# Motorised trip-hammer building kit

**Who and why**
- Children from 8 up build a table-top machine in which a motor lifts two hammers and they strike in turn.
- We sell online. Kits come back because they arrive broken, or because a cell went in backwards and "it doesn't work".

**Goals**
- 50,000 kits a year, selling at €45, with a factory cost of €14 or less.
- Each hammer strikes 15 to 30 times a minute.
- The child can start, stop and reverse the motor, and can use the motor and power supply in other models.

**Limits**
- 9 V from AA cells (IEC LR6), 2.8 W at the motor's rated load.
- The working model, without power supply and lead, keeps within 230 × 150 mm of table and 150 mm of height.
- The power supply covers no more than 100 × 75 mm.
- Nothing in the carton is thicker than 40 mm. The packed carton survives a 1 m drop.
- 400 g or less with cells.

**Safety**
- EN 71-1 and EN 62115.
- A hammer that comes down on a finger must not hurt it.
- A jammed model must not overheat.
- A reversed cell does no harm.

**Must fit the pieces children already own**
- 8 mm hole pitch, 4.9 mm holes, beams 7.8 mm thick and 7.4 mm wide.
- Cross-shaped axles, 4.8 mm over the tips.
- Studs 4.8 mm across and 1.7 mm high.
- Module 1 gears.

**Maker**
- A toy moulder with a hand-assembly bench.
- It has no unscrewing moulds.
- Factory labour is at most 10 minutes a kit.

The designer's answer:

## What the hammers ask for

The heads may weigh little, because the show is in the movement. I allow 16 g for a whole hammer, with its centre of mass about 76 mm from the pivot. That gives 0.016 × 9.81 × 0.076 = 0.012 N m to lift. The hard cases are others: a jam with the motor still on, a finger under a head, and a child who slides the switch the wrong way.

## Lifting and letting go

| Option | Load at the head | Verdict |
|---|---|---|
| Crank and link to each hammer | An 8 mm crank at 1.3 N m of stall torque pulls the tail with 160 N; through a 24 mm tail and 90 mm head lever, about 40 N lands on a finger. A clutch that slips at 0.06 N m would leave 0.06 / 0.008 × 24 / 90 = 2 N at mid-stroke, but far more where the head is lowest and crank and link fall in line | Loses |
| Cam that presses the tail down and slips off | The head falls by its own weight, 0.012 / 0.09 = 0.13 N | Chosen |

Each hammer is a 15-hole beam hung at its fourth hole, with 24 mm of tail behind the pivot. The cam is a five-hole beam on a shaft 48 mm behind the pivot and 16 mm above it. Both ends are round, 3.7 mm in radius. They part when the tail's last hole is 32 + 7.4 = 39.4 mm from the cam shaft, which is with the hammer 31° up. It then falls to the table, 9° below level. The second cam stands half a turn away, so the blows alternate.

The blow carries at most 0.012 N m × 0.69 rad = 8 mJ, and a rubber tyre takes it. The tyres are 30.4 mm across and the hammers only 16 mm apart, so each head is set 16 mm outward. That leaves 48 − 30.4 = 17.6 mm between them.

## From 9,300 rpm to 27 blows a minute

A small brushed can motor is the cheapest source of 2 W, and the price aim settles it. Two planetary stages of 1 + 38/10 = 4.8 each give 23:1 inside a housing 24 mm across. Outside it:

| Outer gearing | Blows a minute, loaded to free | Verdict |
|---|---|---|
| 8 to 40 teeth | 55 to 81 | Too fast |
| 8 to 120 teeth | 18 to 27 | The wheel is over 120 mm across |
| 8 to 24, then 8 to 40 | 18 to 27 | Chosen |

The chosen pairs need centres of 16 and 24 mm, which are whole steps of the hole pitch. One upright beam therefore carries the motor and both shafts.

| Cam shaft | Torque |
|---|---|
| Needed: 0.012 N m / 18 mm = 0.67 N on the tail, × 32 mm | 0.02 N m |
| Rated: 0.036 × 15 × 0.8 | 0.43 N m |
| Stalled: 0.11 × 15 × 0.8 | 1.3 N m |
| Cross axle near yield: 300 N mm × 1.85 / 16.4 mm⁴ = 34 MPa | 0.3 N m |

The hammers need a twentieth of the rating. The spare torque serves other models, but a jam can twist the long axle. A slipping clutch would prevent that. I left it out for cost and relied on a fuse, which spares neither the axle nor a finger under a head in reverse. So the 40-tooth wheel must get a clutch that slips at 0.06 N m, three times the hammers' need, at the cost of a mould and some labour. A stalled cam tip then presses with 0.06 / 0.0357 = 1.7 N. The clutch's spring has still to be worked out and tried, so that wear never takes the slip below the hammers' 0.02 N m.

Ahead of the clutch, the lay shaft's pinion can press on a finger with up to 0.11 × 3 / 0.004 = 83 N. A guard therefore lines both gear pairs, 0.65 mm from the teeth, and closes the gap on either side of each mesh. It is pinned to the L beam below the lay shaft, and costs a mould and 2 g.

## A frame on the 8 mm grid

Two 15-hole rails stand 64 mm apart, joined by a rectangular frame in front and by two corner connectors and a five-hole tie behind. Seven-hole posts carry the hammers and nine-hole towers carry the shafts. The cam shaft runs in both towers. The lay shaft is overhung in one.

Aluminium beams without pockets would weigh about 104 g against 36 g in pocketed ABS. They would take the kit from 332 g to about 400 g and leave no margin under the limit, so the beams are plastic.

## Six cells within 40 mm

9 V takes six AA cells.

| Cells | Size | Verdict |
|---|---|---|
| Six in a row | 6 × 14.6 + 1.4 wall + 19.2 for switch and slider = 108 mm | Over 100 mm |
| Three layers of two | 3 × 14.6 = 44 mm | Over 40 mm |
| Two layers of three | 32 mm thick | Chosen |

Fixed behind the model, the box would make it about 259 mm long. Pinned to the free side, it would make it about 152 mm wide. So it stands apart on a flat lead, and lugs with pin holes let it join other models.

Ribs beside each plus contact let the cell's nub through but stop a flat end 1.05 mm short of the contact's working line. The unloaded leaf springs forward, so only 0.3 mm parts it from a reversed cell; the leaf's tolerance must be set to keep that gap open.

A three-position slider gives forward, off and reverse. The box has a resettable fuse that holds 0.75 A. A second, on the motor, holds 0.25 A and trips at 0.5 A, because a stall on tired cells, at 7.5 V, may draw only about 0.55 A. Below about 6.8 V it draws less than 0.5 A, and the fuse may never trip.

## Pieces, materials and moulds

At 50,000 kits a year, moulds and stamping tools pay for themselves. To keep their number down, one 15-hole beam serves as rail and as hammer, and one cell cover fits both faces of the box.

| Pieces | Material | Process and what it asks |
|---|---|---|
| Beams, L beams, frame, triangles, bushes, axle connectors, hubs, gear guard | ABS | Injection moulding; pockets between holes, 1° draft, side cores for cross-wise holes |
| Pins, axles, cranks, corner connectors | Acetal | Injection moulding; the pins' slotted ends spring |
| Large gears, ring gear, sun, carriers | Acetal | Injection moulding |
| Pinions and planets | PA6 | Injection moulding; nylon runs against acetal |
| Motor, box and plug housings, connector pad, covers, slider | ABS | Injection moulding; windows open to the joint where they can |
| Cell cradle | PP | Injection moulding |
| Tyres, lead stop | TPE | Injection moulding; tyre stripped off its core, stop moulded onto the lead |
| Cell contacts | Spring steel 301, nickel plated | Stamping, 0.2 mm strip |
| Plug and pad contacts | Phosphor bronze, tinned | Stamping, flat |
| Two circuit boards | FR4 | Etched |

Bought parts are the can motor, slide switch, AA cells, three tapping screws, the lead, two short wires and the boards' components. The screws cut their own threads, so no mould has to unscrew.

## One lead outside the box

A flat four-core lead runs from the motor to a 16 mm square plug. The two inner cores drive the motor. The outer two carry unswitched 9 V to the plug's top, for a second plug. A stop moulded onto the lead takes a pull inside the motor's tail. Inside the box, two short wires join the end contacts to the switch board.

## Who builds what

The factory closes the motor, plug and battery box. The gearbox is stacked on the upright can motor, so each planet is meshed in view. Two snap arms and one screw shut the motor; two screws shut the box.

The child starts with the frame and adds the posts with their hammers, then rails, rear tie and left tower. The cam shaft, the right tower with its motor, the gear guard and the lay shaft follow. Cells and plug come last. Everything the child builds pulls apart by hand.

## Check against the brief

| Target | Verdict |
|---|---|
| 50,000 a year | Not shown: every made piece is moulded, stamped or etched, but cavities and machine hours must be worked out, as for 17 × 50,000 = 850,000 friction pins |
| €14 factory cost | Not costed, and must be before release; shared beams and covers and the can motor serve it, clutch and gear guard add to it |
| 15 to 30 blows a minute | Met: 18 to 27 |
| Start, stop, reverse | Met at the motor; **this model jams in reverse** |
| Motor and supply reusable | Met: pin holes, cross socket and stacking plug |
| 9 V, 2.8 W | Met for short runs only: 9 × 0.31 A, but the motor's fuse holds 0.25 A, or 2.25 W, without a time limit; the hammers need less. A fuse that holds 0.31 A would trip near 0.62 A, above a tired stall's 0.55 A: are short runs enough for the buyer? |
| 230 × 150 × 150 mm | Met: 203 × 131 × 126 mm over the hammers' working swing, and 132 mm high as drawn, with a hammer 35° up |
| Supply 100 × 75 mm | Met: 88 × 67 mm with plug |
| 40 mm carton contents | Met: 32 mm |
| 1 m drop | To be tested |
| 400 g | Met on an estimate of 332 g; to be weighed |
| Finger under a head | Met forwards: 0.13 N at rest, and a blow of 8 mJ, like 16 g dropped 50 mm; missed in reverse, when the motor drives the head down, which the clutch must cure |
| Jam without overheating | Not shown: on flat cells the motor may take up to 2.7 W with its fuse closed. That heat must be worked out and tested; if it is too much, the motor needs a thermal cut-out |
| Reversed cell | To be tested |
| EN 71-1, EN 62115 | To be tested |
| Fit with owned pieces | Met for pitch, holes, beams (7.8 × 7.4 mm), axles and studs; gears to be tested, as the pinions' teeth are 0.08 mm thicker than standard and may run tight on an owned wheel; they must be thinned if owned wheels have less play than that |
| No unscrewing moulds | Met: no piece has a moulded thread |
| 10 minutes' labour | To be tested |

Three weak spots remain:
- **Jams.** In reverse, or with a head hanging off the table edge, a cam locks on its tail. The long axle may twist before the fuse trips.
- **Pinching.** The cams are open. A stalled cam tip can press with 1.3 / 0.0357 = 36 N, which the toy-safety test must judge. The guard leaves the gears' flat sides open toward the cams, where a fingertip can still touch the lower pair's teeth. The child fits the guard, and the machine also runs without it, with the lay shaft's 83 N pinion open. The same test must judge both, but first the guard needs a wall on that side, and a bearing without which the lay shaft can't run. The model has neither.
- **Toppling.** A hammer pushed back past its balance point falls onto its cam and stops working until it is lifted back. The posts need a stop that catches it earlier, which isn't drawn yet.

The model that follows has no clutch yet. Release waits for it, for the guard's wall and bearing, for the posts' stop, for the costing and the open checks above, for a measurement of how hard a head then presses in reverse, and for the buyer's answer on the rated load.

design.py (build123d, millimetres) builds the pieces and their assembly, and ends with product, the parts list, where each made piece names the folder of its shop programs. Its other words: bodies: what moves as one, the first standing still; joins: how the copies of a body hold; joints: a tree, each at 0 in the pose drawn; holds_by: the pair that keeps a setting, or hand, or load; flexible: thin and springy; stops: copies that meet at the end of a range; couples: gears, screws, belts and cables; followers: pushed along until they touch; cables: drawn only; order: each copy with the way it comes from, and how far; show: about six seconds of the product at work; planet: wheels on a carrier; yearly: how many are made in a year; spec: the ratings, loads, sizes and flows of such a product; drives: what moves each axis. Part 1 of 3:

FILE: design.py
"""Twin trip hammer from a motorised pin-and-beam kit, with its geared motor and its battery box."""
import math

from build123d import *


# The system's standard faces
PITCH = 8
BEAM_W, BEAM_H, THIN_W = 7.8, 7.4, 3.9
PIN_HOLE, RECESS, RECESS_FLOOR, RECESS_DEEP = 4.9, 6.2, 5.9, 0.8
POCKET_W, POCKET_DEEP, SLEEVE_D = 5.2, 2.9, 7.5
AXLE_D, AXLE_BLADE, AXLE_SHORT, AXLE_NOSE = 4.8, 1.85, 0.4, 0.6
CROSS_D, CROSS_SLOT = 4.85, 1.9
GRIP, GRIP_LAND = 0.09, 0.8  # a raised land in each cross hole holds the axle with about 25 N
DRAFT, LONG_DRAFT = 1, 0.6
SEAM, SEAT = 0.1, 0.05  # play a side between mouldings, and in a seat that centres

# Pins: the lips have a 45 degree ramp behind and a gentler one at the nose, about 18 N in and 11 N out
PIN_D, SMOOTH_D, PIN_BORE, PIN_REACH = 4.8, 4.7, 2.9, 7.9
COLLAR_D, COLLAR_H, GATE_SINK = 5.8, 0.7, 0.4
LIP_D, LIP_NOSE, LIP_LAND, LIP_ARC, LIP_ROOM = 5.25, 0.35, 0.05, 50, 5.5
PIN_SLOT, PIN_SLOT_L = 1.2, 6.2
RIB_W, RIB_D, RIB_FROM, RIB_TO = 0.6, 4.96, 4, 6.5

# Bush, axle connector, triangle, frame
BUSH_D, FLANGE_H, SLIT_W, SLIT_L = 6.7, 1.1, 0.8, 4
STEM_END, SHELF_FROM, SHELF_TO, STEM_FLOOR = 12, 4.2, 5.4, 3.8
WEB_SPAN, WEB_RIM, THIN_POCKET = 11.7, 1, 1.3
FRAME_L, FRAME_W, HUMP_D, FRAME_POCKET = 6 * PITCH, 4 * PITCH, 6.8, 4.7
CORNER_FILLET = 4

# Outer gears, module 1
MODULE, PRESSURE, BACKLASH, SHIFT = 1, 20, 0.2, 0.25
PINION_Z, LAY_Z, BIG_Z = 8, 24, 40
GEAR_FACE, GEAR_WEB, GEAR_RIM, GEAR_BOSS, GEAR_RIB = 3.7, 1.4, 1.7, 6.8, 1
GUARD_GAP, GUARD_WALL = 0.65, 1.5  # the guard's distance from the teeth, and its wall

# Wheel 30.4 x 14 on an 18 x 14 hub
TYRE_D, TYRE_W, TREAD_DEEP, TREAD_N, GROOVE_W, SHOULDER = 30.4, 14, 1.1, 20, 1.9, 1
BEAD_D, BEAD_W, TYRE_ROOM = 16.5, 2.2, 24  # hollow inside
HUB_D, HUB_RIM, HUB_WALL, HUB_WEB, HUB_BOSS, HUB_DISH, HUB_GRIP = 17, 18.6, 1.1, 1.6, 7.2, 1.5, 5.6
SPOKES, SPOKE_W, SPOKE_GAP = 6, 1, 0.8

# The model, on the 8 mm grid: x across the rails, y along them, the hammers' pivot at y = 0
BASE_Z = BEAM_H / 2
RAIL_X, RAIL_FRONT, RAIL_REAR = 4 * PITCH, -5 * PITCH, 9 * PITCH
POST_X, TOWER_Y = PITCH, 6 * PITCH
PIVOT_Z, CAM_Z = BASE_Z + 7 * PITCH, BASE_Z + 9 * PITCH
LAY_AXIS_Z = CAM_Z - MODULE * (BIG_Z + PINION_Z) / 2
MOTOR_Z = LAY_AXIS_Z - MODULE * (LAY_Z + PINION_Z) / 2
RIGHT_X, LEFT_X = 0, -2 * PITCH
HANDLE, HEAD, HEAD_DROP, WHEEL_DROP = 11 * PITCH, 12 * PITCH, 2 * PITCH, 20.5
RAISED, BALANCED = 35, 97
TOE_OUT, TOE_DOWN = HEAD + TYRE_D / 2 - SHOULDER, HEAD_DROP + WHEEL_DROP + TYRE_W / 2
LOWERED = math.degrees(math.asin(PIVOT_Z / math.hypot(TOE_OUT, TOE_DOWN)) - math.atan2(TOE_DOWN, TOE_OUT))

# Motor 48 x 24 x 24: x from its front face along its axis
MOTOR_L, MOTOR_R, MOTOR_FLAT, FOOT_W = 47.8, 11.9, 2.5, 15.8
NOSE_IN, NOSE_ROUND, NOSE_L, TAIL_FROM, TAIL_IN, END_WALL = 1.1, 5, 8, 44.5, 2, 1.4
TONGUE_TIP, TONGUE_ROOT, SKIRT_Z, HEEL_Z = 10.5, 19.5, -5.5, -9.3
WINDOW_FROM, WINDOW_TO, WINDOW_IN, WINDOW_OUT = 20.6, 23.4, 8, 10
# Each grey shoulder is a snap arm 10 long, from the tips of the white tongues to its barb; it ducks 0.3 and has 0.45 of room over the can
HOOK_ANGLE, HOOK_W, HOOK_IN, HOOK_OUT, BARB, ARM_IN = 40, 4, 10.5, 11.55, 0.4, 10.25
# A screw through the foot holds the shell against an axle's push and a pull on the lead
TAIL_SCREW_X, TAIL_SEAT, TAIL_WELL, TAIL_CLEAR, TAIL_PILOT, TAIL_BOSS, TAIL_BOSS_TOP = 45.2, -10.5, 3.3, 1.9, 1.3, 3.8, -4.4
ROOM_R, ROOM_FLOOR, SOCKET_BORE, CORE_D, CORE_R = 10.1, -8.95, 7.4, 3.6, 7.9
STUD_D, STUD_H, TUBE_D, FOOT_WALL = 4.8, 1.7, 6.5, 1.5
# Two planetary stages, 4.8 : 1 each
FINE, SUN_Z, PLANET_Z, RING_Z = 0.4, 10, 14, 38
ORBIT, STAGE_RATIO = FINE * (SUN_Z + PLANET_Z) / 2, 1 + RING_Z / SUN_Z
PLANET_W, POST_D, DISC_D, DISC_T, PILOT_D, PLAY, LEAD_IN = 2.4, 2.2, 14, 1, 1.6, 0.2, 0.3
STAGE_GAP = PLANET_W + 2 * PLAY
SUN_W, SUN_GATE, PLANET_GATE = 2.1, (1.5, 0), (1.7, 0.4)
STAGE_2 = NOSE_L + PLAY + DISC_T
STAGE_1 = STAGE_2 + STAGE_GAP + DISC_T
BULKHEAD = STAGE_1 + STAGE_GAP
# Can motor of frame size 130 and the board on its end cap
CAN_D, CAN_FLATS, CAN_L, BOSS_D, BOSS_L, SHAFT_D, TAG_Y = 20.1, 15.1, 25, 6.15, 1.7, 2, 6.5
KNURL_D, KNURL_N, KNURL_W, SUN_BORE = 2.06, 12, 0.1, 1.99  # the ridges carry the torque; the sun's rim is stretched about 1%
CAN_X = BULKHEAD + BOSS_L
END_BOARD_D, END_BOARD_T, END_BOARD_CUT, STAND_OFF, TAG_W, TAG_HOLE = 19.2, 0.8, 3.5, 1, 1.5, 1.8
END_BOARD_X = CAN_X + CAN_L + STAND_OFF
CORE_WIRE, RIBBON_PITCH, RIBBON_Z, WIRE_HOLE, WIRE_Y = 1.3, 1.5, 8, 0.7, 1
CORES = [(k - 1.5) * RIBBON_PITCH for k in range(4)]
STOP_W, STOP_T, STOP_OVER, STOP_UNDER, STOP_SEAL = 7.4, 1.4, 1.35, 1.9, 0.6  # the stop that takes a pull on the lead

# Battery box 88 x 56 x 32: from its centre, x toward the switch. Its seam at half height
BOX_AT = (106.5, -18, 16)
BOX_X, BOX_Y, BOX_Z, BOX_R, WALL = 28, 31.9, 16, 8, 1.4
LUG_END, LUG_HOLES, LUG_Z, LUG_X = 43.9, 5 * PITCH, PITCH, 2 * PITCH
TRUSS_FROM, TRUSS_TO, TRUSS_RIB = 32.4, 36.2, 0.9
COVER_Y, COVER_END, COVER_R, EAR_END, EAR_Y, COVER_T, COVER_GAP = 25.4, 18.6, 4, -21, 30.3, 1.05, 0.1
GRIPS, GRIP_FIRST, GRIP_STEP, GRIP_Y, GRIP_W, GRIP_LONG, GRIP_SHORT, GRIP_DEEP = 8, 13, 2.8, 14.5, 1.4, 12, 3.5, 0.4
BADGE, ENGRAVED = 12, 0.15  # shallow, to leave the wall that fills
TAB_Y, TAB_W, TAB_T, TAB_IN, CATCH_W, CATCH_H, CATCH_LIP = 12, 5, 1.6, 1.8, 8, 0.4, 0.5
# Cells IEC LR6, their cradle and their contacts
CELL_D, CELL_L, CELL_ROOM, CELL_MID, CELL_STEP, CELL_Z = 14.3, 50.3, 14.6, -4.5, 14.6, 7.7
CELLS_X = [CELL_MID + k * CELL_STEP for k in (-1, 0, 1)]
CRADLE_X, CRADLE_Y, CRADLE_Z, KEY_Y, KEY_W, KEY_T, KEY_L = 21.9, 24, 1.5, 4, 4, 1.2, 0.8
SPINE_T, SPINE_Z, SPINE_KEY, WALL_KEY, PROP_L, PROP_Y = 1.2, 4.5, 26.35, 31.1, 7.2, (29, 30.1)
BARRIER_T, BARRIER_W, BARRIER_Y, BARRIER_OUT = 1.8, 7, 27.1, 5
MARK_L, MARK_W, MARK_NUB, MARK_LINE, MARK_SIGN, MARK_DEEP = 28, 7, 2, 0.7, 4, 0.2
GUARD_X, GUARD_Y = (4, 5.2), (CELL_L / 2 - 1.05, 29.2)  # ribs beside each plus leaf let the nub through, and hold a reversed cell 0.3 off the free leaf
PARTITION, BACKING_Y = (17.6, 19.3), (-21.5, -8.5, -1.5, 15.6)
LEAF_T, LEAF_W, LEAF_R, LAND_W, TANG_W, TANG_FROM, TANG_TO = 0.2, 5, 0.8, 3.6, 5.6, 3.4, 6.7
TANG_SLOT, TANG_BARB, BARB_AT, BARB_L = 0.5, 0.25, 4.9, 1.2
LEAF_BACK, LEAF_ANGLE, LEAF_FREE = 30.4, 42, 8  # each leaf presses with about 3 N
LEAF_PAD, WING_W, WING_ANGLE, WING_L, STRUT_GAP, RUN_OUT = 1.8, 1.3, 40, 1.3, 0.3, 0.3
ENTRY_ANGLE, ENTRY_L, ENTRY_GAP = 27, 3.6, 0.6  # the layer bridge's leaves point at the covers, so each ends in a slope that leads a cell in
BRIDGES = [(CELL_MID - CELL_STEP / 2, 1), (CELL_MID + CELL_STEP / 2, -1)]  # x, and which end
TERMINAL_X = CELL_MID + 1.5 * CELL_STEP
SCREWS = [(CELL_MID + CELL_STEP / 2, 28.6), (CELL_MID - CELL_STEP / 2, -28.6)]
SCREW_BOSS, SCREW_PILOT, SCREW_CLEAR, SCREW_WELL, SCREW_SEAT, SPIGOT_D, SPIGOT_H = 6.2, 1.6, 2.3, 4.1, 2.6, 3.6, 1.2
# Switch board, slide switch and slider
BOARD_X, BOARD_T, BOARD_Y, BOARD_Z, TONGUE_Y, TONGUE_Z, HOLDER_T = 20.4, 1, 24.5, 10.5, 26.8, 6, 1.2
SWITCH_L, SWITCH_W, SWITCH_H, KNOB, THROW, LEG_D, LEG_HOLE = 16, 6.6, 3.6, 2, 2, 0.75, 1
SWITCH_LEGS = [(y, z) for z in (1.25, -1.25) for y in (-4, -2, 2, 4)]
SUPPLY_HOLES = [(18.5, 2), (18.5, -2)]
SLIDER_Y, SLIDER_L, SLIDER_FACE, LOOP_X, SLIDER_BACK, SLIDER_RIM = 5.5, 20.4, 28.9, 32.6, 25.3, 1.4
SLIDER_TRAVEL = THROW + PLAY
SLIDER_NECK, SLIDER_BED = 9.2, BOX_X - WALL  # the plate slides on a bed in the wall, and laps the neck's slot by 1 at either end of its travel
LAMP, LAMP_HOLE = (-5.5, 6.3), 1.6
# Connector pad, 2 x 2 studs, and the plug on it; the plug and its lead
PAD_Y, PAD_W, PAD_FACE, PAD_BACK = -2 * PITCH, 15.8, 28.2, 26.4
DOCK_W, DOCK_H, DOCK_Z, DOCK_RISE, DOCK_WALL, KEY_TAB_W, KEY_TAB_END = 11, 6, -3.3, 2.6, 1, 8, -10.3
STAGGER = 0.9
POLES = [(x, DOCK_Z - STAGGER * (-1) ** k) for k, x in enumerate(CORES)]  # at the lead's pitch, in two rows
BLADE_T, BLADE_W, BLADE_TAIL = 0.5, 1.2, 0.6
FORK_T, FORK_W, FORK_BACK, PRONG, THROAT, POINT = 0.4, 2.6, 0.8, 0.4, 0.36, 0.1
TOP_SHOULDER, TOP_SEAT, TOP_POINT = 1.7, 7.1, 5.7
GUIDE_W, GUIDE_H, LEAD_END = 1.2, 0.9, 1.5
PLUG_H, PLUG_WALL, PLUG_FLOOR, PLUG_ROOF = 8, 1.2, (3.9, 5.4), 6.4
LEG_T, LEG_W, LEG_END, LEG_CATCH, PLUG_BARB = 1.05, 2.2, 1.8, 2.7, 0.3


BOTTOM = (Align.CENTER, Align.CENTER, Align.MIN)
TOP = (Align.CENTER, Align.CENTER, Align.MAX)


def tan(degrees):
    return math.tan(math.radians(degrees))


def polar(radius, degrees):
    return radius * math.cos(math.radians(degrees)), radius * math.sin(math.radians(degrees))


def block(x, y, z, mode=Mode.ADD):
    """A box between two x, two y and two z."""
    with Locations((sum(x) / 2, sum(y) / 2, sum(z) / 2)):
        Box(abs(x[1] - x[0]), abs(y[1] - y[0]), abs(z[1] - z[0]), mode=mode)


def outline(points, plane=Plane.XY):
    """A face through corner points, which looks along the plane's normal."""
    turn = sum(a[0] * b[1] - a[1] * b[0] for a, b in zip(points, points[1:] + points[:1]))
    with BuildSketch(plane) as face:
        Polygon(*(points if turn > 0 else points[::-1]), align=None)
    return face.sketch


def cross(across=CROSS_D, blade=CROSS_SLOT, plane=Plane.XY):
    """The section of a cross hole, or of a cross axle."""
    with BuildSketch(plane) as section:
        Rectangle(2 * across, blade)
        Rectangle(blade, 2 * across)
        Circle(across / 2, mode=Mode.INTERSECT)
    return section.sketch


def cross_bore(land=GRIP_LAND, far=PITCH):
    """Half a cross hole, up from z = 0: a land that grips the axle's tips, then a sliding fit."""
    with BuildPart() as bore:
        extrude(cross(AXLE_D - GRIP), land)
        extrude(cross(plane=Plane.XY.offset(land)), far - land)
    return bore.part


def cross_holes(places, land=GRIP_LAND):
    """Cross holes along the z of each place, with the land in the middle."""
    half = cross_bore(land / 2)
    with Locations(*places):
        add([half, half.mirror(Plane.XY)], mode=Mode.SUBTRACT)


def socket():
    """A blind cross hole, up from its floor."""
    return cross_bore(AXLE_NOSE + 2 * GRIP_LAND, 3 * PITCH)


def recess():
    """The recess at a pin hole's mouth, which takes a pin's collar or lips."""
    with Locations((0, 0, -RECESS_DEEP)):
        Cone(RECESS_FLOOR / 2, RECESS_FLOOR / 2 + 0.75 * (RECESS - RECESS_FLOOR), 1.5 * RECESS_DEEP, align=BOTTOM, mode=Mode.SUBTRACT)


def pin_holes(places, length, both=True):
    """Pin holes along the z of each place and centred on it, with a recess at the upper or at both mouths."""
    with Locations(*places):
        Cylinder(PIN_HOLE / 2, length + 1, mode=Mode.SUBTRACT)
        with Locations(*[Rot(turn, 0, 0) * Pos(0, 0, length / 2) for turn in ((0, 180) if both else (0,))]):
            recess()


def waists(rows, z, deep=POCKET_DEEP):
    """Sinks a waisted pocket between neighbouring holes of each row, down from z."""
    rows = [[(x, -y) for x, y in row] for row in rows]
    with BuildSketch(Plane((0, 0, z), x_dir=(1, 0, 0), z_dir=(0, 0, -1))) as pockets:
        for row in rows:
            for a, b in zip(row, row[1:]):
                with Locations(((a[0] + b[0]) / 2, (a[1] + b[1]) / 2)):
                    Rectangle(PITCH / 2, POCKET_W, rotation=0 if a[1] == b[1] else 90)
        with Locations(*{spot for row in rows for spot in row}):
            Circle(SLEEVE_D / 2, mode=Mode.SUBTRACT)
    extrude(pockets.sketch, deep, taper=DRAFT, mode=Mode.SUBTRACT)


def bars(rows, width=BEAM_H):
    """The round-ended outline over rows of holes."""
    with BuildSketch() as plan:
        for row in rows:
            (x0, y0), (x1, y1) = row[0], row[-1]
            with Locations(((x0 + x1) / 2, (y0 + y1) / 2)):
                SlotCenterToCenter(math.dist(row[0], row[-1]), width, rotation=0 if y0 == y1 else 90)
    return plan.sketch


def row_x(count, first=0):
    return [((first + k) * PITCH, 0) for k in range(count)]


def row_y(count):
    return [(0, k * PITCH) for k in range(count)]


def beam(*rows):
    with BuildPart() as part:
        extrude(bars(rows), BEAM_W / 2, taper=DRAFT)
        waists(rows, BEAM_W / 2)
        mirror(about=Plane.XY)
        pin_holes({spot for row in rows for spot in row}, BEAM_W)
    return part.part


def make_beam_15():
    return beam(row_x(15))


def make_beam_9():
    return beam(row_x(9))


def make_beam_7():
    return beam(row_x(7))


def make_beam_5():
    return beam(row_x(5))


def make_l_beam():
    return beam(row_x(3), row_y(5))


def pin_leg(layers=1, friction=True):
    """A pin from the middle of its collar up through so many beams: hollow, slotted, with two snap lips."""
    tip, r = PIN_REACH + (layers - 1) * PITCH, (PIN_D if friction else SMOOTH_D) / 2
    crest = tip - LIP_NOSE - LIP_LAND
    foot = crest - (LIP_D / 2 - r)
    lip = [(r - 0.3, foot), (r, foot), (LIP_D / 2, crest), (LIP_D / 2, tip - LIP_NOSE), (r, tip), (r - 0.3, tip)]
    with BuildPart() as leg:
        Cylinder(COLLAR_D / 2, COLLAR_H, align=BOTTOM)
        Cylinder(r, tip, align=BOTTOM)
        for side in (0, 180):
            revolve(outline(lip, Plane.XZ.rotated((0, 0, side - LIP_ARC / 2))), Axis.Z, LIP_ARC)
        if friction:
            with BuildSketch(*[Plane.XY.offset(k * PITCH + RIB_FROM) for k in range(layers)]):
                Circle(RIB_D / 2)
                Rectangle(2 * RIB_D, RIB_W, mode=Mode.INTERSECT)
            extrude(amount=RIB_TO - RIB_FROM)
        Cone(PIN_BORE / 2, PIN_BORE / 2 + tip * tan(LONG_DRAFT), tip, align=BOTTOM, mode=Mode.SUBTRACT)
        with BuildSketch(Plane.XZ):
            with Locations((0, tip)):
                SlotOverall(2 * PIN_SLOT_L, PIN_SLOT, rotation=90)
        extrude(amount=PITCH, both=True, mode=Mode.SUBTRACT)
    return leg.part


def pin(layers, friction):
    upper, lower = pin_leg(layers, friction), pin_leg(1, friction)
    with BuildPart() as part:
        add(upper)
        add(lower, rotation=(180, 0, 0))
        block((COLLAR_D / 2 - GATE_SINK, COLLAR_D), (-COLLAR_D, COLLAR_D), (-COLLAR_H, COLLAR_H), Mode.SUBTRACT)  # flat for the gate's mark
    return part.part


def make_friction_pin():
    return pin(1, True)


def make_long_pin():
    return pin(2, True)


def make_smooth_pin():
    return pin(1, False)


def axle(modules):
    half, r, nose = (modules * PITCH - AXLE_SHORT) / 2, AXLE_D / 2, AXLE_NOSE
    with BuildPart() as part:
        extrude(cross(2 * AXLE_D, AXLE_BLADE), half, both=True)
        revolve(outline([(0, -half), (r - nose, -half), (r, nose - half), (r, half - nose), (r - nose, half), (0, half)], Plane.XZ.rotated((0, 0, 45))), Axis.Z, mode=Mode.INTERSECT)
    return part.part


def make_axle_2():
    return axle(2)


def make_axle_3():
    return axle(3)


def make_axle_4():
    return axle(4)


def make_axle_5():
    return axle(5)


def make_axle_12():
    return axle(12)


def spool():
    """A sleeve with a flange at each end and a slit, so that its cross hole grips an axle."""
    end, r, flange = BEAM_W / 2, BUSH_D / 2, BEAM_H / 2
    with BuildPart() as part:
        revolve(outline([(0, -end), (flange, -end), (flange, FLANGE_H - end - 0.1), (r, FLANGE_H - end), (r, end - FLANGE_H), (flange, end - FLANGE_H + 0.1), (flange, end), (0, end)], Plane.YZ), Axis.Z)
        cross_holes([(0, 0)], 2 * GRIP_LAND)
        Box(2 * BEAM_H, SLIT_W, SLIT_L, mode=Mode.SUBTRACT)
    return part.part


def make_bush():
    sleeve = spool()
    with BuildPart() as part:
        add(sleeve)
        with Locations((0, 0, BEAM_W / 2)):
            with PolarLocations(BEAM_H / 2 + 1.5, 4, 45):
                Cylinder(2, 2 * FLANGE_H, mode=Mode.SUBTRACT)  # notches that let the flange sit between four studs
    return part.part


def make_axle_connector():
    sleeve, bore = spool(), socket()
    with BuildPart() as part:
        add(sleeve)
        for way in (1, -1):
            block((-BEAM_H / 2 + 0.7, BEAM_H / 2 - 0.7), (-SHELF_FROM, -2), (way * BEAM_W / 2, way * (BEAM_W / 2 - FLANGE_H + 0.1)))  # cheeks
        block((-BEAM_H / 2 + 0.2, BEAM_H / 2 - 0.2), (-SHELF_TO, -SHELF_FROM), (-BEAM_W / 2, BEAM_W / 2))
        block((-1.9, 1.9), (-SHELF_FROM, -PIN_HOLE / 2 - 0.1), (-BEAM_W / 2, BEAM_W / 2))
        revolve(outline([(0, -SHELF_FROM), (BUSH_D / 2, -SHELF_FROM), (BUSH_D / 2, FLANGE_H - STEM_END), (BEAM_H / 2, FLANGE_H - STEM_END - 0.1), (BEAM_H / 2, -STEM_END), (0, -STEM_END)]), Axis.Y)
        cross_holes([(0, 0)], 2 * GRIP_LAND)
        with Locations(Plane.XZ.offset(STEM_FLOOR)):
            add(bore, mode=Mode.SUBTRACT)
        block((-BEAM_H, BEAM_H), (-SHELF_TO - 0.6, -SHELF_TO - 0.6 - SLIT_L), (-SLIT_W / 2, SLIT_W / 2), Mode.SUBTRACT)
    return part.part


def make_triangle():
    bar, stem, top = row_x(5, -2), row_y(3), THIN_W / 2
    web = [(-WEB_SPAN, BEAM_H / 2), (WEB_SPAN, BEAM_H / 2), (0, WEB_SPAN + BEAM_H / 2)]
    with BuildPart() as part:
        extrude(bars([bar, stem]), top)
        extrude(outline(web), top)
        with BuildSketch(Plane.XY.offset(top)):
            inset = WEB_SPAN + BEAM_H / 2 - WEB_RIM * math.sqrt(2)
            Polygon((-inset, 0), (inset, 0), (0, inset), align=None)
            Rectangle(3 * PITCH, 4 * PITCH, mode=Mode.INTERSECT)
            with Locations(*bar, *stem[1:]):
                Circle(SLEEVE_D / 2 + 0.1, mode=Mode.SUBTRACT)
        extrude(amount=-THIN_POCKET, mode=Mode.SUBTRACT)
        waists([bar, stem[1:]], top, THIN_POCKET)
        mirror(about=Plane.XY)
        pin_holes(bar[1:4] + stem[1:], THIN_W)
        cross_holes([bar[0], bar[-1]])
    return part.part


def make_crank():
    row, leg, bore = row_x(3), pin_leg(1, False), cross_bore()
    with BuildPart() as part:
        extrude(bars([row]), THIN_W, taper=DRAFT)
        with Locations((0, 0, THIN_W)):
            Cone(BEAM_H / 2 - 0.1, BEAM_H / 2 - 0.2, BEAM_W - THIN_W, align=BOTTOM)
        with Locations(row[2]):
            add(leg, rotation=(180, 0, 0))
            Cylinder(PIN_BORE / 2, THIN_W, align=BOTTOM, mode=Mode.SUBTRACT)
        with Locations((*row[2], THIN_W)):
            Cylinder(PIN_HOLE / 2, POCKET_DEEP, align=TOP, mode=Mode.SUBTRACT)
            recess()
        waists([row[1:]], THIN_W, THIN_POCKET)
        with Locations(*row[:2]):
            add(bore, mode=Mode.SUBTRACT)
    return part.part


def saddle_pocket(place, width=POCKET_W):
    """The pocket above a cross-wise pin hole, down to the hole's sleeve."""
    with BuildPart() as pocket:
        with Locations(place * Pos(0, 0, BEAM_H / 2)):
            Box(PITCH + 0.2, width, POCKET_DEEP, align=TOP)
        with Locations(place):
            Cylinder(HUMP_D / 2, PITCH, rotation=(90, 0, 0), mode=Mode.SUBTRACT)
    return pocket.part


def frame_bores():
    """The frame's level pin holes, each looking outward."""
    long_sides = [Plane((x * PITCH, way * FRAME_W / 2, 0), z_dir=(0, way, 0)).location for x in (-2, 0, 2) for way in (1, -1)]
    return long_sides + [Plane((way * FRAME_L / 2, y * PITCH, 0), z_dir=(way, 0, 0)).location for y in (-1, 0, 1) for way in (1, -1)]


def make_frame():
    pockets = [saddle_pocket(Pos(x * PITCH, way * (FRAME_W + POCKET_W - FRAME_POCKET) / 2), FRAME_POCKET) for x in (-2, 0, 2) for way in (1, -1)]
    with BuildPart() as part:
        with BuildSketch():
            RectangleRounded(FRAME_L + BEAM_W, FRAME_W + BEAM_W, BEAM_W / 2)
        extrude(amount=BEAM_H / 2, taper=DRAFT)
        with BuildSketch(Plane.XY.offset(BEAM_H / 2)):
            RectangleRounded(FRAME_L - BEAM_W + 0.2, FRAME_W - BEAM_W + 0.2, 0.5)
            across = 2 * RECESS_DEEP - BEAM_W + 0.2  # an upright channel at each inner mouth takes a pin's collar or lips
            with GridLocations(2 * PITCH, 0, 3, 1):
                Rectangle(RECESS, FRAME_W + across)
            with GridLocations(0, PITCH, 1, 3):
                Rectangle(FRAME_L + across, RECESS)
        extrude(amount=-BEAM_H / 2, taper=DRAFT, mode=Mode.SUBTRACT)
        add(pockets, mode=Mode.SUBTRACT)
        mirror(about=Plane.XY)
        pin_holes([(x * PITCH, way * FRAME_W / 2) for x in (-3, -1, 1, 3) for way in (1, -1)], BEAM_H)
        pin_holes(frame_bores(), BEAM_W, both=False)
    return part.part


def corner_places(steps):
    """Places on the centre lines of the corner connector's two legs, so many holes from the corner, each looking outward."""
    return [Plane(origin, x_dir=along, z_dir=out).location for k in steps for origin, along, out in (((k * PITCH, 0, 0), (1, 0, 0), (0, -1, 0)), ((0, k * PITCH, 0), (0, 1, 0), (-1, 0, 0)))]


def make_corner_connector():
    leg, pockets = pin_leg(), [saddle_pocket(Pos(PITCH, 0)), saddle_pocket(Pos(0, PITCH) * Rot(0, 0, 90))]
    plan = bars([row_x(3), row_y(3)], BEAM_W)
    with BuildPart() as part:
        with BuildSketch() as rounded:
            add(plan)
            fillet(rounded.vertices().sort_by_distance((BEAM_W / 2, BEAM_W / 2, 0))[0], CORNER_FILLET)
        extrude(amount=BEAM_H / 2, taper=DRAFT)
        add(pockets, mode=Mode.SUBTRACT)
        mirror(about=Plane.XY)
        with Locations(*corner_places((0, 2))):
            Cylinder(COLLAR_D / 2, PITCH / 2, align=BOTTOM)
            with Locations((0, 0, PITCH / 2)):
                add(leg)
        pin_holes([(0, 0), (2 * PITCH, 0), (0, 2 * PITCH)], BEAM_H)
        with Locations(*corner_places((1,))):
            Cylinder(PIN_HOLE / 2, 10, mode=Mode.SUBTRACT)
        pin_holes(corner_places((1,)), BEAM_W, both=False)  # the mouths in the inner round are plain: these two holes bear axles and long pins
    return part.part


def toothed(teeth, module, shift=0, first=0, thin=BACKLASH / 2, over=1, under=1.25, plane=Plane.XY):
    """An involute wheel's outline. first: where the first tooth stands, in pitches; over, under: tip and root from the pitch circle, in modules."""
    alpha, pitch_r = math.radians(PRESSURE), module * teeth / 2
    base, tip, root = pitch_r * math.cos(alpha), pitch_r + (over + shift) * module, pitch_r - (under - shift) * module
    start = max(base, root)

    def half(r):
        roll = math.acos(min(base / r, 1))
        return math.degrees((math.pi / 2 + 2 * shift * math.tan(alpha) - thin) / teeth + math.tan(alpha) - alpha - math.tan(roll) + roll)

    with BuildSketch(plane) as wheel:
        with BuildLine():
            for k in range(teeth):
                mid, step = (k + first) * 360 / teeth, 360 / teeth
                for way in (-1, 1):
                    ThreePointArc(*[polar(r, mid + way * half(r)) for r in (start, (start + tip) / 2, tip)])
                    if start > root:
                        Line(polar(root, mid + way * half(start)), polar(start, mid + way * half(start)))
                Line(polar(tip, mid - half(tip)), polar(tip, mid + half(tip)))
                Line(polar(root, mid + half(start)), polar(root, mid + step - half(start)))
        make_face()
    return wheel.sketch


def make_gear_8():
    with BuildPart() as part:
        extrude(toothed(PINION_Z, MODULE, SHIFT, over=0.8, under=1.15), BEAM_W / 2, both=True)
        cross_holes([(0, 0)])
    return part.part


def spur_wheel(teeth, holes, crosses):
    """A wheel with a thin web, four ribs, a sleeve round each pin hole and a slit sleeve round each cross hole."""
    rim = MODULE * (teeth / 2 - 1.25 - SHIFT) - GEAR_RIM
    with BuildPart() as part:
        extrude(toothed(teeth, MODULE, -SHIFT, 0.5), GEAR_FACE / 2)
        with BuildSketch(Plane.XY.offset(GEAR_WEB / 2)):
            Circle(rim)
            for slant in (45, -45):
                Rectangle(2 * rim + 1, GEAR_RIB, rotation=slant, mode=Mode.SUBTRACT)
        extrude(amount=GEAR_FACE, mode=Mode.SUBTRACT)
        with BuildSketch(Plane.XY.offset(GEAR_WEB / 2)):
            with Locations(*holes):
                Circle(GEAR_BOSS / 2)
            with Locations(*crosses):
                Circle(GEAR_BOSS / 2 + 0.1)
        extrude(amount=(BEAM_H - GEAR_WEB) / 2 - 0.1)
        mirror(about=Plane.XY)
        with Locations(*holes):
            Cylinder(PIN_HOLE / 2, BEAM_W, mode=Mode.SUBTRACT)
        cross_holes(crosses, GEAR_WEB)
        for x, y in crosses:
            with Locations((x, y)):
                Box(PITCH + 2 if x or y else PITCH, SLIT_W, BEAM_W, rotation=(0, 0, 90 if x else 0), mode=Mode.SUBTRACT)
    return part.part


def quartered(*spots):
    return [(a * x, b * y) for x, y in spots for a in (1, -1) for b in (1, -1)]


def make_gear_24():
    return spur_wheel(LAY_Z, quartered((PITCH / 2, PITCH / 2)), [(0, 0)])


def make_gear_40():
    near, far = PITCH / 2, 3 * PITCH / 2
    return spur_wheel(BIG_Z, quartered((near, near), (near, far), (far, near)), [(0, 0), (PITCH, 0), (-PITCH, 0), (0, PITCH), (0, -PITCH)])


def make_gear_guard():
    """Lines both gear pairs. z from the seam between the pairs toward the motor, y up from the lay shaft."""
    motor, cam, foot = -MODULE * (LAY_Z + PINION_Z) / 2, MODULE * (BIG_Z + PINION_Z) / 2, -4 * PITCH
    pinion = MODULE * (PINION_Z / 2 + 0.8 + SHIFT) + GUARD_GAP
    lay, big = [MODULE * (teeth / 2 + 1 - SHIFT) + GUARD_GAP for teeth in (LAY_Z, BIG_Z)]
    deep, web, lean, half = BEAM_W + SEAM, SEAM + GUARD_WALL, PITCH * tan(DRAFT), BEAM_H / 2 + SEAM
    rim, ring = lay + GUARD_WALL, pinion + GUARD_WALL
    with BuildPart() as fins:  # they follow the large wheel's rim
        with Locations((0, 0, SEAM)):
            Cone(rim - 0.5, rim - 0.5 - lean, BEAM_W, align=BOTTOM)
        with Locations((0, cam, SEAM)):
            Cone(big + GUARD_WALL, big + GUARD_WALL - lean, BEAM_W, align=BOTTOM, mode=Mode.INTERSECT)
    with BuildPart() as part:
        with Locations((0, 0, web)):
            Cone(rim - lean, rim, deep + web, align=TOP)
        block((-2 * rim, 2 * rim), (0, 2 * rim), (-2 * deep, SEAM), Mode.SUBTRACT)
        with Locations((0, motor, web)):
            Cone(ring - lean, ring, deep + web, align=TOP)
        for way in (1, -1):
            block((way * 1.9, way * 3.4), (foot, motor - 3), (-deep, -SEAM))  # stem
            block((way * half, way * (half + GUARD_WALL)), (motor - 4.5, motor + 3), (SEAM, PITCH / 2))  # cheeks beside the L beam keep the guard upright
        for y, size in ((0, lay), (motor, pinion)):
            with Locations((0, y, SEAM)):
                Cone(size + lean, size, deep + 1, align=TOP, mode=Mode.SUBTRACT)
        block((-half, half), (motor - PITCH, motor + half + SEAM), (-SEAM, PITCH), Mode.SUBTRACT)  # room for the L beam's end
        add(fins.part)
        with Locations((0, 0, SEAM)):
            Cone(ring, ring - lean, BEAM_W, align=BOTTOM)
        for y, size in ((0, pinion), (cam, big)):
            with Locations((0, y, -SEAM)):
                Cone(size, size + lean, BEAM_W + 1, align=BOTTOM, mode=Mode.SUBTRACT)
        with Locations((0, foot, -PITCH / 2)):
            Cylinder(BEAM_H / 2, BEAM_W)
        pin_holes([(0, foot, -PITCH / 2)], BEAM_W)
    return part.part


def make_hub():
    top, seat, lean = TYRE_W / 2, TYRE_W / 2 - BEAD_W, 0.1
    with BuildPart() as part:
        revolve(outline([(0, 0), (HUB_RIM / 2, 0), (HUB_RIM / 2 - lean, seat), (HUB_D / 2, seat), (HUB_D / 2, top), (0, top)], Plane.XZ), Axis.Z)
        with BuildSketch(Plane.XY.offset(top)) as windows:
            Circle(HUB_D / 2 - HUB_WALL)
            Circle(HUB_BOSS / 2, mode=Mode.SUBTRACT)
            with PolarLocations(HUB_D / 4, SPOKES):
                with Locations((0, (SPOKE_GAP + SPOKE_W) / 2), (0, -(SPOKE_GAP + SPOKE_W) / 2)):
                    Rectangle(HUB_D / 2, SPOKE_W, mode=Mode.SUBTRACT)
        extrude(amount=-HUB_DISH, mode=Mode.SUBTRACT)
        for window in windows.sketch.faces().sort_by(SortBy.AREA)[-SPOKES:]:
            extrude(-window.moved(Pos(0, 0, -HUB_DISH)), top - HUB_DISH - HUB_WEB / 2, taper=DRAFT, mode=Mode.SUBTRACT)
        cross_holes([(0, 0)], HUB_WEB)
        extrude(-cross(CROSS_D + 0.3, CROSS_SLOT + 0.3, Plane.XY.offset(top)).face(), top - HUB_GRIP / 2, taper=DRAFT, mode=Mode.SUBTRACT)  # lead-in
        mirror(about=Plane.XY)
    return part.part


def make_tyre():
    r, top, inner = TYRE_D / 2, TYRE_W / 2, TYRE_W / 2 - BEAD_W
    half = [(TYRE_ROOM / 2, inner - 1.5), (TYRE_ROOM / 2 - 1.5, inner), (BEAD_D / 2, inner), (BEAD_D / 2, top), (r - SHOULDER, top), (r, top - SHOULDER)]
    with BuildPart() as part:
        revolve(outline(half + [(x, -z) for x, z in half[::-1]], Plane.XZ), Axis.Z)
        for align, start in ((BOTTOM, 90 / TREAD_N), (TOP, -90 / TREAD_N)):
            with PolarLocations(r, TREAD_N, start):
                Box(2 * TREAD_DEEP, GROOVE_W, top, align=align, mode=Mode.SUBTRACT)
    return part.part


def motor_section(x, inset, flat=MOTOR_FLAT, foot=None):
    """The motor across its axis: a foot two studs wide, a round belly and full shoulders."""
    r, half = MOTOR_R - inset, FOOT_W / 2 - (inset if foot is None else foot)
    knee = -math.sqrt(r * r - half * half)
    with BuildSketch(Plane.YZ.offset(x)) as section:
        with BuildLine():
            Polyline((-half, knee), (-half, -MOTOR_R), (half, -MOTOR_R), (half, knee))
            RadiusArc((half, knee), (r, 0), -r)
            Line((r, 0), (r, flat))
            RadiusArc((r, flat), (flat, r), flat - r)
            Line((flat, r), (-flat, r))
            RadiusArc((-flat, r), (-r, flat), flat - r)
            Line((-r, flat), (-r, 0))
            RadiusArc((-r, 0), (-half, knee), -r)
        make_face()
    return section.sketch


def motor_skin():
    lean, round_flat = tan(LONG_DRAFT), 0.3
    sections = [
        motor_section(0, NOSE_IN, round_flat, NOSE_L * tan(DRAFT)),
        motor_section(NOSE_ROUND, NOSE_IN - 0.3, round_flat, (NOSE_L - NOSE_ROUND) * tan(DRAFT)),
        motor_section(NOSE_L, 0),
        motor_section(TAIL_FROM, (TAIL_FROM - NOSE_L) * lean),
        motor_section(MOTOR_L, TAIL_IN, foot=(MOTOR_L - NOSE_L) * lean + 0.1),
    ]
    with BuildPart() as skin:
        loft(sections, ruled=True)
    return skin.part


def shell_reach(gap=0):
    """Where the motor's skin is white shell: three tongues in front, a skirt along each side, and the tail."""
    tip, root, out, end = TONGUE_TIP - gap, TONGUE_ROOT - gap, 2 * MOTOR_R, MOTOR_L + 2 * PITCH
    side = [(tip, 2 + gap), (root, 4.8 + gap), (root, out), (end, out), (end, HEEL_Z - 0.4 - gap), (TAIL_FROM + 1 - gap, HEEL_Z - gap), (TAIL_FROM - 0.2 - gap, SKIRT_Z - 0.4 - gap), (root + 2.5, SKIRT_Z - gap), (tip, -2 - gap)]
    crown = [(tip + 1, 2.3 + gap), (root + 1, 5.7 + gap), (root + 1, -5.7 - gap), (tip + 1, -2.3 - gap)]
    with BuildPart() as reach:
        extrude(outline(side, Plane.XZ), out, both=True)
        extrude(outline(crown), out)
    return reach.part


def keyed_round(x, radius, floor):
    """A circle about the motor's axis, with a flat below."""
    with BuildSketch(Plane.YZ.offset(x)) as section:
        Circle(radius)
        with Locations((0, floor)):
            Rectangle(2 * radius, radius, align=(Align.CENTER, Align.MAX), mode=Mode.SUBTRACT)
    return section.sketch


def hook_planes():
    """The planes through the motor's axis in which the two snap hooks lie: x along the axis, y outward."""
    return [Plane.XY.rotated((angle, 0, 0)) for angle in (HOOK_ANGLE, 180 - HOOK_ANGLE)]


def foot_pocket():
    """The underside of the motor's foot, which takes two rows of studs."""
    with BuildPart() as pocket:
        block((NOSE_L + FOOT_WALL, MOTOR_L - FOOT_WALL), (FOOT_WALL - FOOT_W / 2, FOOT_W / 2 - FOOT_WALL), (-MOTOR_R, STUD_H - MOTOR_R))
        with Locations(*[(k * PITCH, 0, -MOTOR_R) for k in range(2, 6)]):
            Cylinder(TUBE_D / 2, STUD_H, align=BOTTOM, mode=Mode.SUBTRACT)
            Cylinder(STUD_D / 2 - 0.1, STUD_H, align=BOTTOM)
        block((NOSE_L - 1, NOSE_L), (-RECESS / 2, RECESS / 2), (-MOTOR_R, ROOM_FLOOR))  # room for the lowest pin's lips
        with Locations((TAIL_SCREW_X, 0, TAIL_SEAT)):  # seat, well and hole of the screw
            Cylinder(TAIL_WELL / 2 + 0.1, STUD_H, align=BOTTOM, mode=Mode.SUBTRACT)
            Cylinder(TAIL_WELL / 2, TAIL_SEAT + MOTOR_R, align=TOP)
            Cylinder(TAIL_CLEAR / 2, WALL, align=BOTTOM)
    return pocket.part


def stepped_bore(size):
    """Through the motor's nose: drafted from the front face down to a plain seat."""
    Cylinder(size / 2, NOSE_L, align=BOTTOM, mode=Mode.SUBTRACT)
    Cone(size / 2 + 0.1, size / 2 + 0.02, NOSE_L - 2.8, align=BOTTOM, mode=Mode.SUBTRACT)


def make_motor_housing():
    skin, white, underside = motor_skin(), shell_reach(SEAM), foot_pocket()
    opening = (MOTOR_L - NOSE_L) * tan(LONG_DRAFT)
    pins = [polar(PITCH, angle) for angle in range(0, 360, 90)]
    root, catch, end, windows = TONGUE_ROOT - 1, WINDOW_FROM + SEAM, WINDOW_TO - 0.1, shell_windows(0.1, HOOK_IN)
    relief = [(TONGUE_TIP - SEAM, 0), (TONGUE_TIP - SEAM, ARM_IN), (TONGUE_ROOT, HOOK_IN), (TONGUE_ROOT, 0)]
    with BuildPart() as barbs:
        for plane in hook_planes():
            extrude(outline([(catch, HOOK_OUT - 0.2), (end - 0.1, HOOK_OUT - 0.2), (catch + 0.3, HOOK_OUT + BARB), (catch, HOOK_OUT + BARB)], plane), HOOK_W / 2 - 0.1, both=True)
        add(windows, mode=Mode.INTERSECT)
    with BuildPart() as part:
        add(skin)
        add(white, mode=Mode.SUBTRACT)
        with Locations(Plane.YZ):
            with Locations(*pins[:3]):
                Cone(BEAM_H / 2, BEAM_H / 2 + 0.15, NOSE_L, align=BOTTOM)  # sleeves of the pin holes
        loft([keyed_round(NOSE_L, ROOM_R, ROOM_FLOOR), keyed_round(MOTOR_L, ROOM_R + opening, ROOM_FLOOR - opening)], ruled=True, mode=Mode.SUBTRACT)
        revolve(outline(relief), Axis.X, 180, mode=Mode.SUBTRACT)  # room for the two snap arms to duck
        with Locations(Plane.YZ):
            stepped_bore(SOCKET_BORE)
            with Locations(*pins):
                stepped_bore(PIN_HOLE)
                with Locations(Rot(180, 0, 0)):
                    recess()
            with PolarLocations(CORE_R, 4, 45):
                Cone(CORE_D / 2, CORE_D / 2 - 0.2, NOSE_L - END_WALL, align=BOTTOM, mode=Mode.SUBTRACT)
        with BuildSketch(Plane.YZ.offset(NOSE_L)):
            with Locations(*pins):
                Circle(RECESS / 2)
            Circle(ROOM_R, mode=Mode.INTERSECT)
            with Locations((0, ROOM_FLOOR)):
                Rectangle(PITCH, PITCH, align=(Align.CENTER, Align.MAX), mode=Mode.SUBTRACT)
        extrude(amount=-1, mode=Mode.SUBTRACT)
        add(underside, mode=Mode.SUBTRACT)
        for plane in hook_planes():
            extrude(outline([(root, HOOK_IN), (end, HOOK_IN + 0.1), (end, HOOK_OUT - 0.1), (root, HOOK_OUT)], plane), HOOK_W / 2, both=True)
        add(barbs.part)
    return part.part


def shell_room():
    rear, inner = ROOM_R + SEAT, MOTOR_L - END_WALL
    front = rear + (TAIL_FROM - NOSE_L) * tan(LONG_DRAFT)
    with BuildPart() as room:
        revolve(outline([(NOSE_L, 0), (NOSE_L, front), (TAIL_FROM + 0.2, rear), (inner, rear - 1.1), (inner, 0)]), Axis.X)
        with BuildSketch(Plane.YZ.offset(TAIL_FROM)):  # pocket for the lead's stop
            Rectangle(STOP_W + 3 * SEAM, RIBBON_Z + STOP_OVER + SEAM, align=(Align.CENTER, Align.MIN))
        extrude(amount=inner - TAIL_FROM, taper=DRAFT)
        for plane in hook_planes():
            extrude(outline([(NOSE_L, 0), (WINDOW_TO + 0.3, 0), (WINDOW_TO + 0.3, HOOK_OUT + SEAM), (NOSE_L, HOOK_OUT + SEAM + 0.2)], plane), HOOK_W / 2 + 0.1, both=True)
    return room.part


def shell_windows(gap=0, floor=HOOK_OUT, x=(WINDOW_FROM, WINDOW_TO)):
    """Two upright shafts, down to the slanted faces of the hooks."""
    out, up = polar(1, HOOK_ANGLE)
    near, far = WINDOW_IN + gap, WINDOW_OUT - gap
    corners = [(near, (floor - near * out) / up), (far, (floor - far * out) / up), (far, 3 * MOTOR_R), (near, 3 * MOTOR_R)]
    with BuildPart() as shafts:
        extrude(outline(corners, Plane.YZ.offset(x[0])), x[1] - x[0])
        mirror(about=Plane.XZ)
    return shafts.part


def tail_pilot():
    """The hole in which the motor's screw cuts its thread."""
    with BuildPart() as pilot:
        with Locations((TAIL_SCREW_X, 0, TAIL_SEAT)):
            Cone(TAIL_PILOT / 2 + 0.04, TAIL_PILOT / 2 - 0.03, TAIL_BOSS_TOP - TAIL_SEAT + SEAM, align=BOTTOM)
    return pilot.part


def make_motor_shell():
    skin, white, room, windows, pilot = motor_skin(), shell_reach(), shell_room(), shell_windows(), tail_pilot()
    with BuildPart() as part:
        add(skin)
        add(white, mode=Mode.INTERSECT)
        add([room, windows], mode=Mode.SUBTRACT)
        with BuildSketch(Plane.YZ.offset(MOTOR_L - END_WALL)):
            Circle(BOSS_D / 2 - 0.3)
            Circle(SHAFT_D / 2 + 0.7, mode=Mode.SUBTRACT)
        extrude(amount=CAN_X + CAN_L + BOSS_L + PLAY - (MOTOR_L - END_WALL))  # stop for the can motor
        with BuildSketch(Plane.YZ.offset(MOTOR_L - END_WALL)):  # ledge under the lead's stop
            with Locations((0, RIBBON_Z - STOP_UNDER - SEAM)):
                Rectangle(STOP_W / 2, 1.1, align=(Align.CENTER, Align.MAX))
        extrude(amount=-STOP_T, taper=2 * DRAFT)
        with BuildSketch(Plane.YZ.offset(MOTOR_L - END_WALL)):  # the screw's boss stands on the housing's floor
            floor = ROOM_FLOOR - (MOTOR_L - END_WALL - NOSE_L) * tan(LONG_DRAFT)
            with Locations((0, floor)):
                Rectangle(TAIL_BOSS, TAIL_BOSS_TOP - floor, align=(Align.CENTER, Align.MIN))
        extrude(amount=TAIL_SCREW_X - TAIL_BOSS / 2 - (MOTOR_L - END_WALL), taper=LONG_DRAFT)
        add(pilot, mode=Mode.SUBTRACT)
        with BuildSketch(Plane.YZ.offset(MOTOR_L)):
            with Locations((0, RIBBON_Z)):
                SlotCenterToCenter(3 * RIBBON_PITCH, CORE_WIRE + 0.2)
        extrude(amount=-2 * END_WALL, mode=Mode.SUBTRACT)
    return part.part


def make_ring_gear():
    """z from the inner face of the motor's nose."""
    teeth, wall, seat = STAGE_2 - NOSE_L + 0.1, BULKHEAD - NOSE_L, CAN_X - NOSE_L
    with BuildPart() as part:
        with BuildSketch():
            Circle(ROOM_R - SEAT)
            with Locations((0, ROOM_FLOOR + SEAT)):
                Rectangle(CAN_D, CAN_D, align=(Align.CENTER, Align.MAX), mode=Mode.SUBTRACT)
        extrude(amount=seat + 2.8, taper=DRAFT)
        r = FINE * RING_Z / 2
        revolve(outline([(0, 0), (r + 0.7, 0), (r + 0.55, teeth - 2 * LEAD_IN), (r - FINE, teeth + PLAY), (0, teeth + PLAY)], Plane.XZ), Axis.Z, mode=Mode.SUBTRACT)  # the teeth begin with a lead-in
        extrude(toothed(RING_Z, FINE, -SHIFT, 0.5, -BACKLASH / 2, 1.2, 0.5), wall, mode=Mode.SUBTRACT)
        Cylinder(BOSS_D / 2 + SEAT, seat, align=BOTTOM, mode=Mode.SUBTRACT)
        with Locations((0, 0, seat)):
            Box(2 * CAN_D, CAN_FLATS + 2 * SEAM, PITCH, align=BOTTOM, mode=Mode.SUBTRACT)  # leaves two jaws on the can's flats
    return part.part


def carrier_disc(z):
    with Locations((0, 0, z)):
        Cylinder(DISC_D / 2, DISC_T, align=TOP)
        with PolarLocations(ORBIT, 3):
            Cylinder(POST_D / 2, STAGE_GAP - PLAY - LEAD_IN, align=BOTTOM)
            with Locations((0, 0, STAGE_GAP - PLAY)):
                Cone(POST_D / 2, POST_D / 2 - LEAD_IN, LEAD_IN, align=TOP)


def make_output_carrier():
    """z from the motor's front face."""
    bore = socket()
    with BuildPart() as part:
        carrier_disc(STAGE_2)
        with Locations((0, 0, PLAY)):
            Cylinder((SOCKET_BORE - PLAY) / 2, NOSE_L, align=BOTTOM)
        with Locations(Pos(0, 0, NOSE_L) * Rot(180, 0, 0)):
            add(bore, mode=Mode.SUBTRACT)
        with Locations((0, 0, NOSE_L)):
            Cylinder(PILOT_D / 2 + 0.09, PITCH, align=BOTTOM, mode=Mode.SUBTRACT)
    return part.part


def tooth_lead_in(tip, z, way):
    """Slopes the ends of the teeth at z, so that they slide into mesh; way: the side on which the gear lies."""
    revolve(outline([(tip - 2 * LEAD_IN, z), (tip + LEAD_IN, z), (tip + LEAD_IN, z + way * 1.5 * LEAD_IN)], Plane.XZ), Axis.Z, mode=Mode.SUBTRACT)


def bore_lead_in(bore, z, way):
    with Locations(Plane((0, 0, z), z_dir=(0, 0, way))):
        Cone(bore / 2 + LEAD_IN / 2, bore / 2, LEAD_IN, align=BOTTOM, mode=Mode.SUBTRACT)


def sun(length, z=0):
    extrude(toothed(SUN_Z, FINE, SHIFT, over=0.8, under=1.15, plane=Plane.XY.offset(z)), length)
    tooth_lead_in(FINE * (SUN_Z / 2 + 0.8 + SHIFT), z, 1)


def make_middle_carrier():
    """z from the face of the output carrier's disc."""
    with BuildPart() as part:
        carrier_disc(STAGE_GAP + DISC_T)
        split(bisect_by=Plane.YZ.offset(GATE_SINK - DISC_D / 2))  # a flat keeps the gate's mark clear of the ring's teeth
        sun(STAGE_GAP - PLAY, PLAY)
        with Locations((0, 0, PLAY)):
            Cylinder(PILOT_D / 2, DISC_T - PLAY, align=TOP)
        with Locations((0, 0, PLAY - DISC_T)):
            Cone(PILOT_D / 2 - PLAY, PILOT_D / 2, PLAY, align=BOTTOM)
        with Locations((0, 0, STAGE_GAP + DISC_T)):
            Cylinder((SHAFT_D + PLAY) / 2, DISC_T + PLAY, align=TOP, mode=Mode.SUBTRACT)  # runs on the tip of the motor's shaft
    return part.part


def make_sun_gear():
    """Narrower than its planets, which leaves room for the gate's mark toward the motor."""
    with BuildPart() as part:
        sun(SUN_W)
        Cylinder(SUN_BORE / 2, SUN_W, align=BOTTOM, mode=Mode.SUBTRACT)
        bore_lead_in(SUN_BORE, SUN_W, -1)
    return part.part


def make_planet():
    with BuildPart() as part:
        extrude(toothed(PLANET_Z, FINE, -SHIFT, 0.5, under=1.15), PLANET_W)
        Cylinder((POST_D + PLAY) / 2, PLANET_W, align=BOTTOM, mode=Mode.SUBTRACT)
        for z, way in ((0, 1), (PLANET_W, -1)):
            tooth_lead_in(FINE * (PLANET_Z / 2 + 1 - SHIFT), z, way)
            bore_lead_in(POST_D + PLAY, z, way)
        with Locations((*PLANET_GATE, PLANET_W)):
            Cylinder(0.7, GATE_SINK, align=TOP, mode=Mode.SUBTRACT)  # sinks the gate's mark below the running face
    return part.part


def make_motor_can():
    with BuildPart() as part:
        Cylinder(CAN_D / 2, CAN_L, align=BOTTOM)
        Box(CAN_D, CAN_FLATS, CAN_L, align=BOTTOM, mode=Mode.INTERSECT)
        with Locations((0, 0, CAN_L / 2)):
            Cylinder(BOSS_D / 2, CAN_L + 2 * BOSS_L)
            Cylinder(SHAFT_D / 2 + 0.02, 2 * CAN_L, mode=Mode.SUBTRACT)
            Cylinder(CAN_FLATS / 2 - 0.7, CAN_L / 2 + 0.4, mode=Mode.SUBTRACT)
        with Locations((TAG_Y, 0, CAN_L), (-TAG_Y, 0, CAN_L)):
            Box(TAG_W, 2 * TAG_W, STAND_OFF, align=BOTTOM)  # pedestals of the nylon end cap, on which the board lies
            Box(0.3, TAG_W, STAND_OFF + 2 * END_BOARD_T, align=BOTTOM)  # solder tags
    return part.part


def make_motor_rotor():
    with BuildPart() as part:
        with Locations((0, 0, CAN_L + BOSS_L - 0.2)):
            Cylinder(SHAFT_D / 2, CAN_X + CAN_L + BOSS_L - 0.2 - (STAGE_1 - DISC_T), align=TOP)
        chamfer(part.edges().sort_by(Axis.Z)[0], PLAY)
        with BuildSketch(Plane.XY.offset(STAGE_1 + PLAY - CAN_X)):  # straight knurl under the sun gear
            with PolarLocations(0, KNURL_N // 2, angular_range=180):
                Rectangle(KNURL_D, KNURL_W)
            Circle(KNURL_D / 2, mode=Mode.INTERSECT)
        extrude(amount=SUN_W)
        with Locations((0, 0, CAN_L / 2)):
            Cylinder(CAN_FLATS / 2 - 1, CAN_L / 2)
    return part.part


def lead_end(length):
    """The lead, out from the inner face of its stop: the two motor cores pass, the outer two end sealed in the stop."""
    with BuildPart() as lead:
        for cores, start in ((2, -length), (4, STOP_SEAL)):
            with BuildSketch(Plane.XY.offset(start)):
                SlotCenterToCenter((cores - 1) * RIBBON_PITCH, CORE_WIRE)
            extrude(amount=length - start)
    return lead.part


def make_lead_stop():
    """Moulded onto the lead; it bears on the inside of the motor's tail."""
    lead = lead_end(STOP_T)
    with BuildPart() as part:
        block((-STOP_W / 2, STOP_W / 2), (-STOP_UNDER, STOP_OVER), (0, STOP_T))
        add(lead, mode=Mode.SUBTRACT)
    return part.part


def make_motor_board():
    """A horseshoe over the motor's rear bearing, open toward the screw's boss."""
    with BuildPart() as part:
        with BuildSketch():
            Circle(END_BOARD_D / 2)
            with Locations((0, -END_BOARD_CUT)):
                Rectangle(END_BOARD_D, END_BOARD_D, align=(Align.CENTER, Align.MAX), mode=Mode.SUBTRACT)
                SlotCenterToCenter(2 * END_BOARD_CUT, BOSS_D + PLAY, rotation=90, mode=Mode.SUBTRACT)
            with Locations((TAG_Y, 0), (-TAG_Y, 0)):
                Circle(TAG_HOLE / 2, mode=Mode.SUBTRACT)
            with Locations((WIRE_Y, RIBBON_Z), (-WIRE_Y, RIBBON_Z)):
                Circle(WIRE_HOLE / 2, mode=Mode.SUBTRACT)
        extrude(amount=END_BOARD_T)
    return part.part


def box_body(wall=0, below=0):
    """The upper half of the box without its lugs, less a wall all round."""
    x, y, r = BOX_X - wall, BOX_Y - wall, BOX_R - wall
    lean = (LUG_Z + below) * tan(LONG_DRAFT) * (-1 if wall else 1)  # the skin is widest level with the lugs, the room at the seam
    with BuildPart() as body:
        with BuildSketch(Plane.XZ):
            with BuildLine():
                Polyline((-x, LUG_Z), (lean - x, -below), (x - lean, -below), (x, LUG_Z))
                RadiusArc((x, LUG_Z), (x - r, BOX_Z - wall), -r)
                Line((x - r, BOX_Z - wall), (r - x, BOX_Z - wall))
                RadiusArc((r - x, BOX_Z - wall), (-x, LUG_Z), -r)
            make_face()
        extrude(amount=LUG_END, both=True)
        side = [(y - lean, -below), (y, LUG_Z), (y - (BOX_Z + 1 - LUG_Z) * tan(LONG_DRAFT), BOX_Z + 1)]
        side = side[::2] if wall else side
        extrude(outline(side + [(-a, b) for a, b in side[::-1]], Plane.YZ), LUG_END, both=True, mode=Mode.INTERSECT)
    return body.part


def cover_plan(gap=0):
    """The cover from above: a panel with round corners, and an ear at each end of its skirt."""
    edge, y, ear, ear_y, out = COVER_END - gap, COVER_Y - gap, EAR_END - gap, EAR_Y - gap, -BOX_X - PITCH
    half = [(out, ear_y), (ear, ear_y), (ear, y), (edge, y)]
    with BuildSketch(Plane.XY.offset(LUG_Z + gap / 2)) as plan:
        Polygon(*[(a, -b) for a, b in half], *half[::-1], align=None)
        fillet([v for v in plan.vertices() if abs(abs(v.Y) - y) < 0.01], COVER_R)
    return plan.sketch


def hanging(x, y, mode=Mode.ADD, z=(BOX_Z, 0)):
    """A drafted block that narrows downward, as a rib from a box shell's roof to its seam; x and y are its size at the top."""
    with BuildSketch(Plane((sum(x) / 2, sum(y) / 2, z[0]), z_dir=(0, 0, -1), x_dir=(1, 0, 0))) as root:
        Rectangle(abs(x[1] - x[0]), abs(y[1] - y[0]))
    extrude(root.sketch, z[0] - z[1], taper=LONG_DRAFT, mode=mode)

def contact_place(x, end, z, turn=0):
    """Where a cell contact lies on an end wall: its leaves along x, its tang along y, its z toward the cells."""
    return Plane((x, end * LEAF_BACK, z), x_dir=(end, 0, 0), z_dir=(0, -end, 0)).location * Rot(0, 0, turn)


def partition_spans():
    """The three lengths of the wall between cells and board; the cover's tabs pass between them."""
    near, far, end = TAB_Y - TAB_W / 2 - PLAY, TAB_Y + TAB_W / 2 + PLAY, BOARD_Y + HOLDER_T + PLAY
    return [(-near, near), (far, end), (-end, -far)]
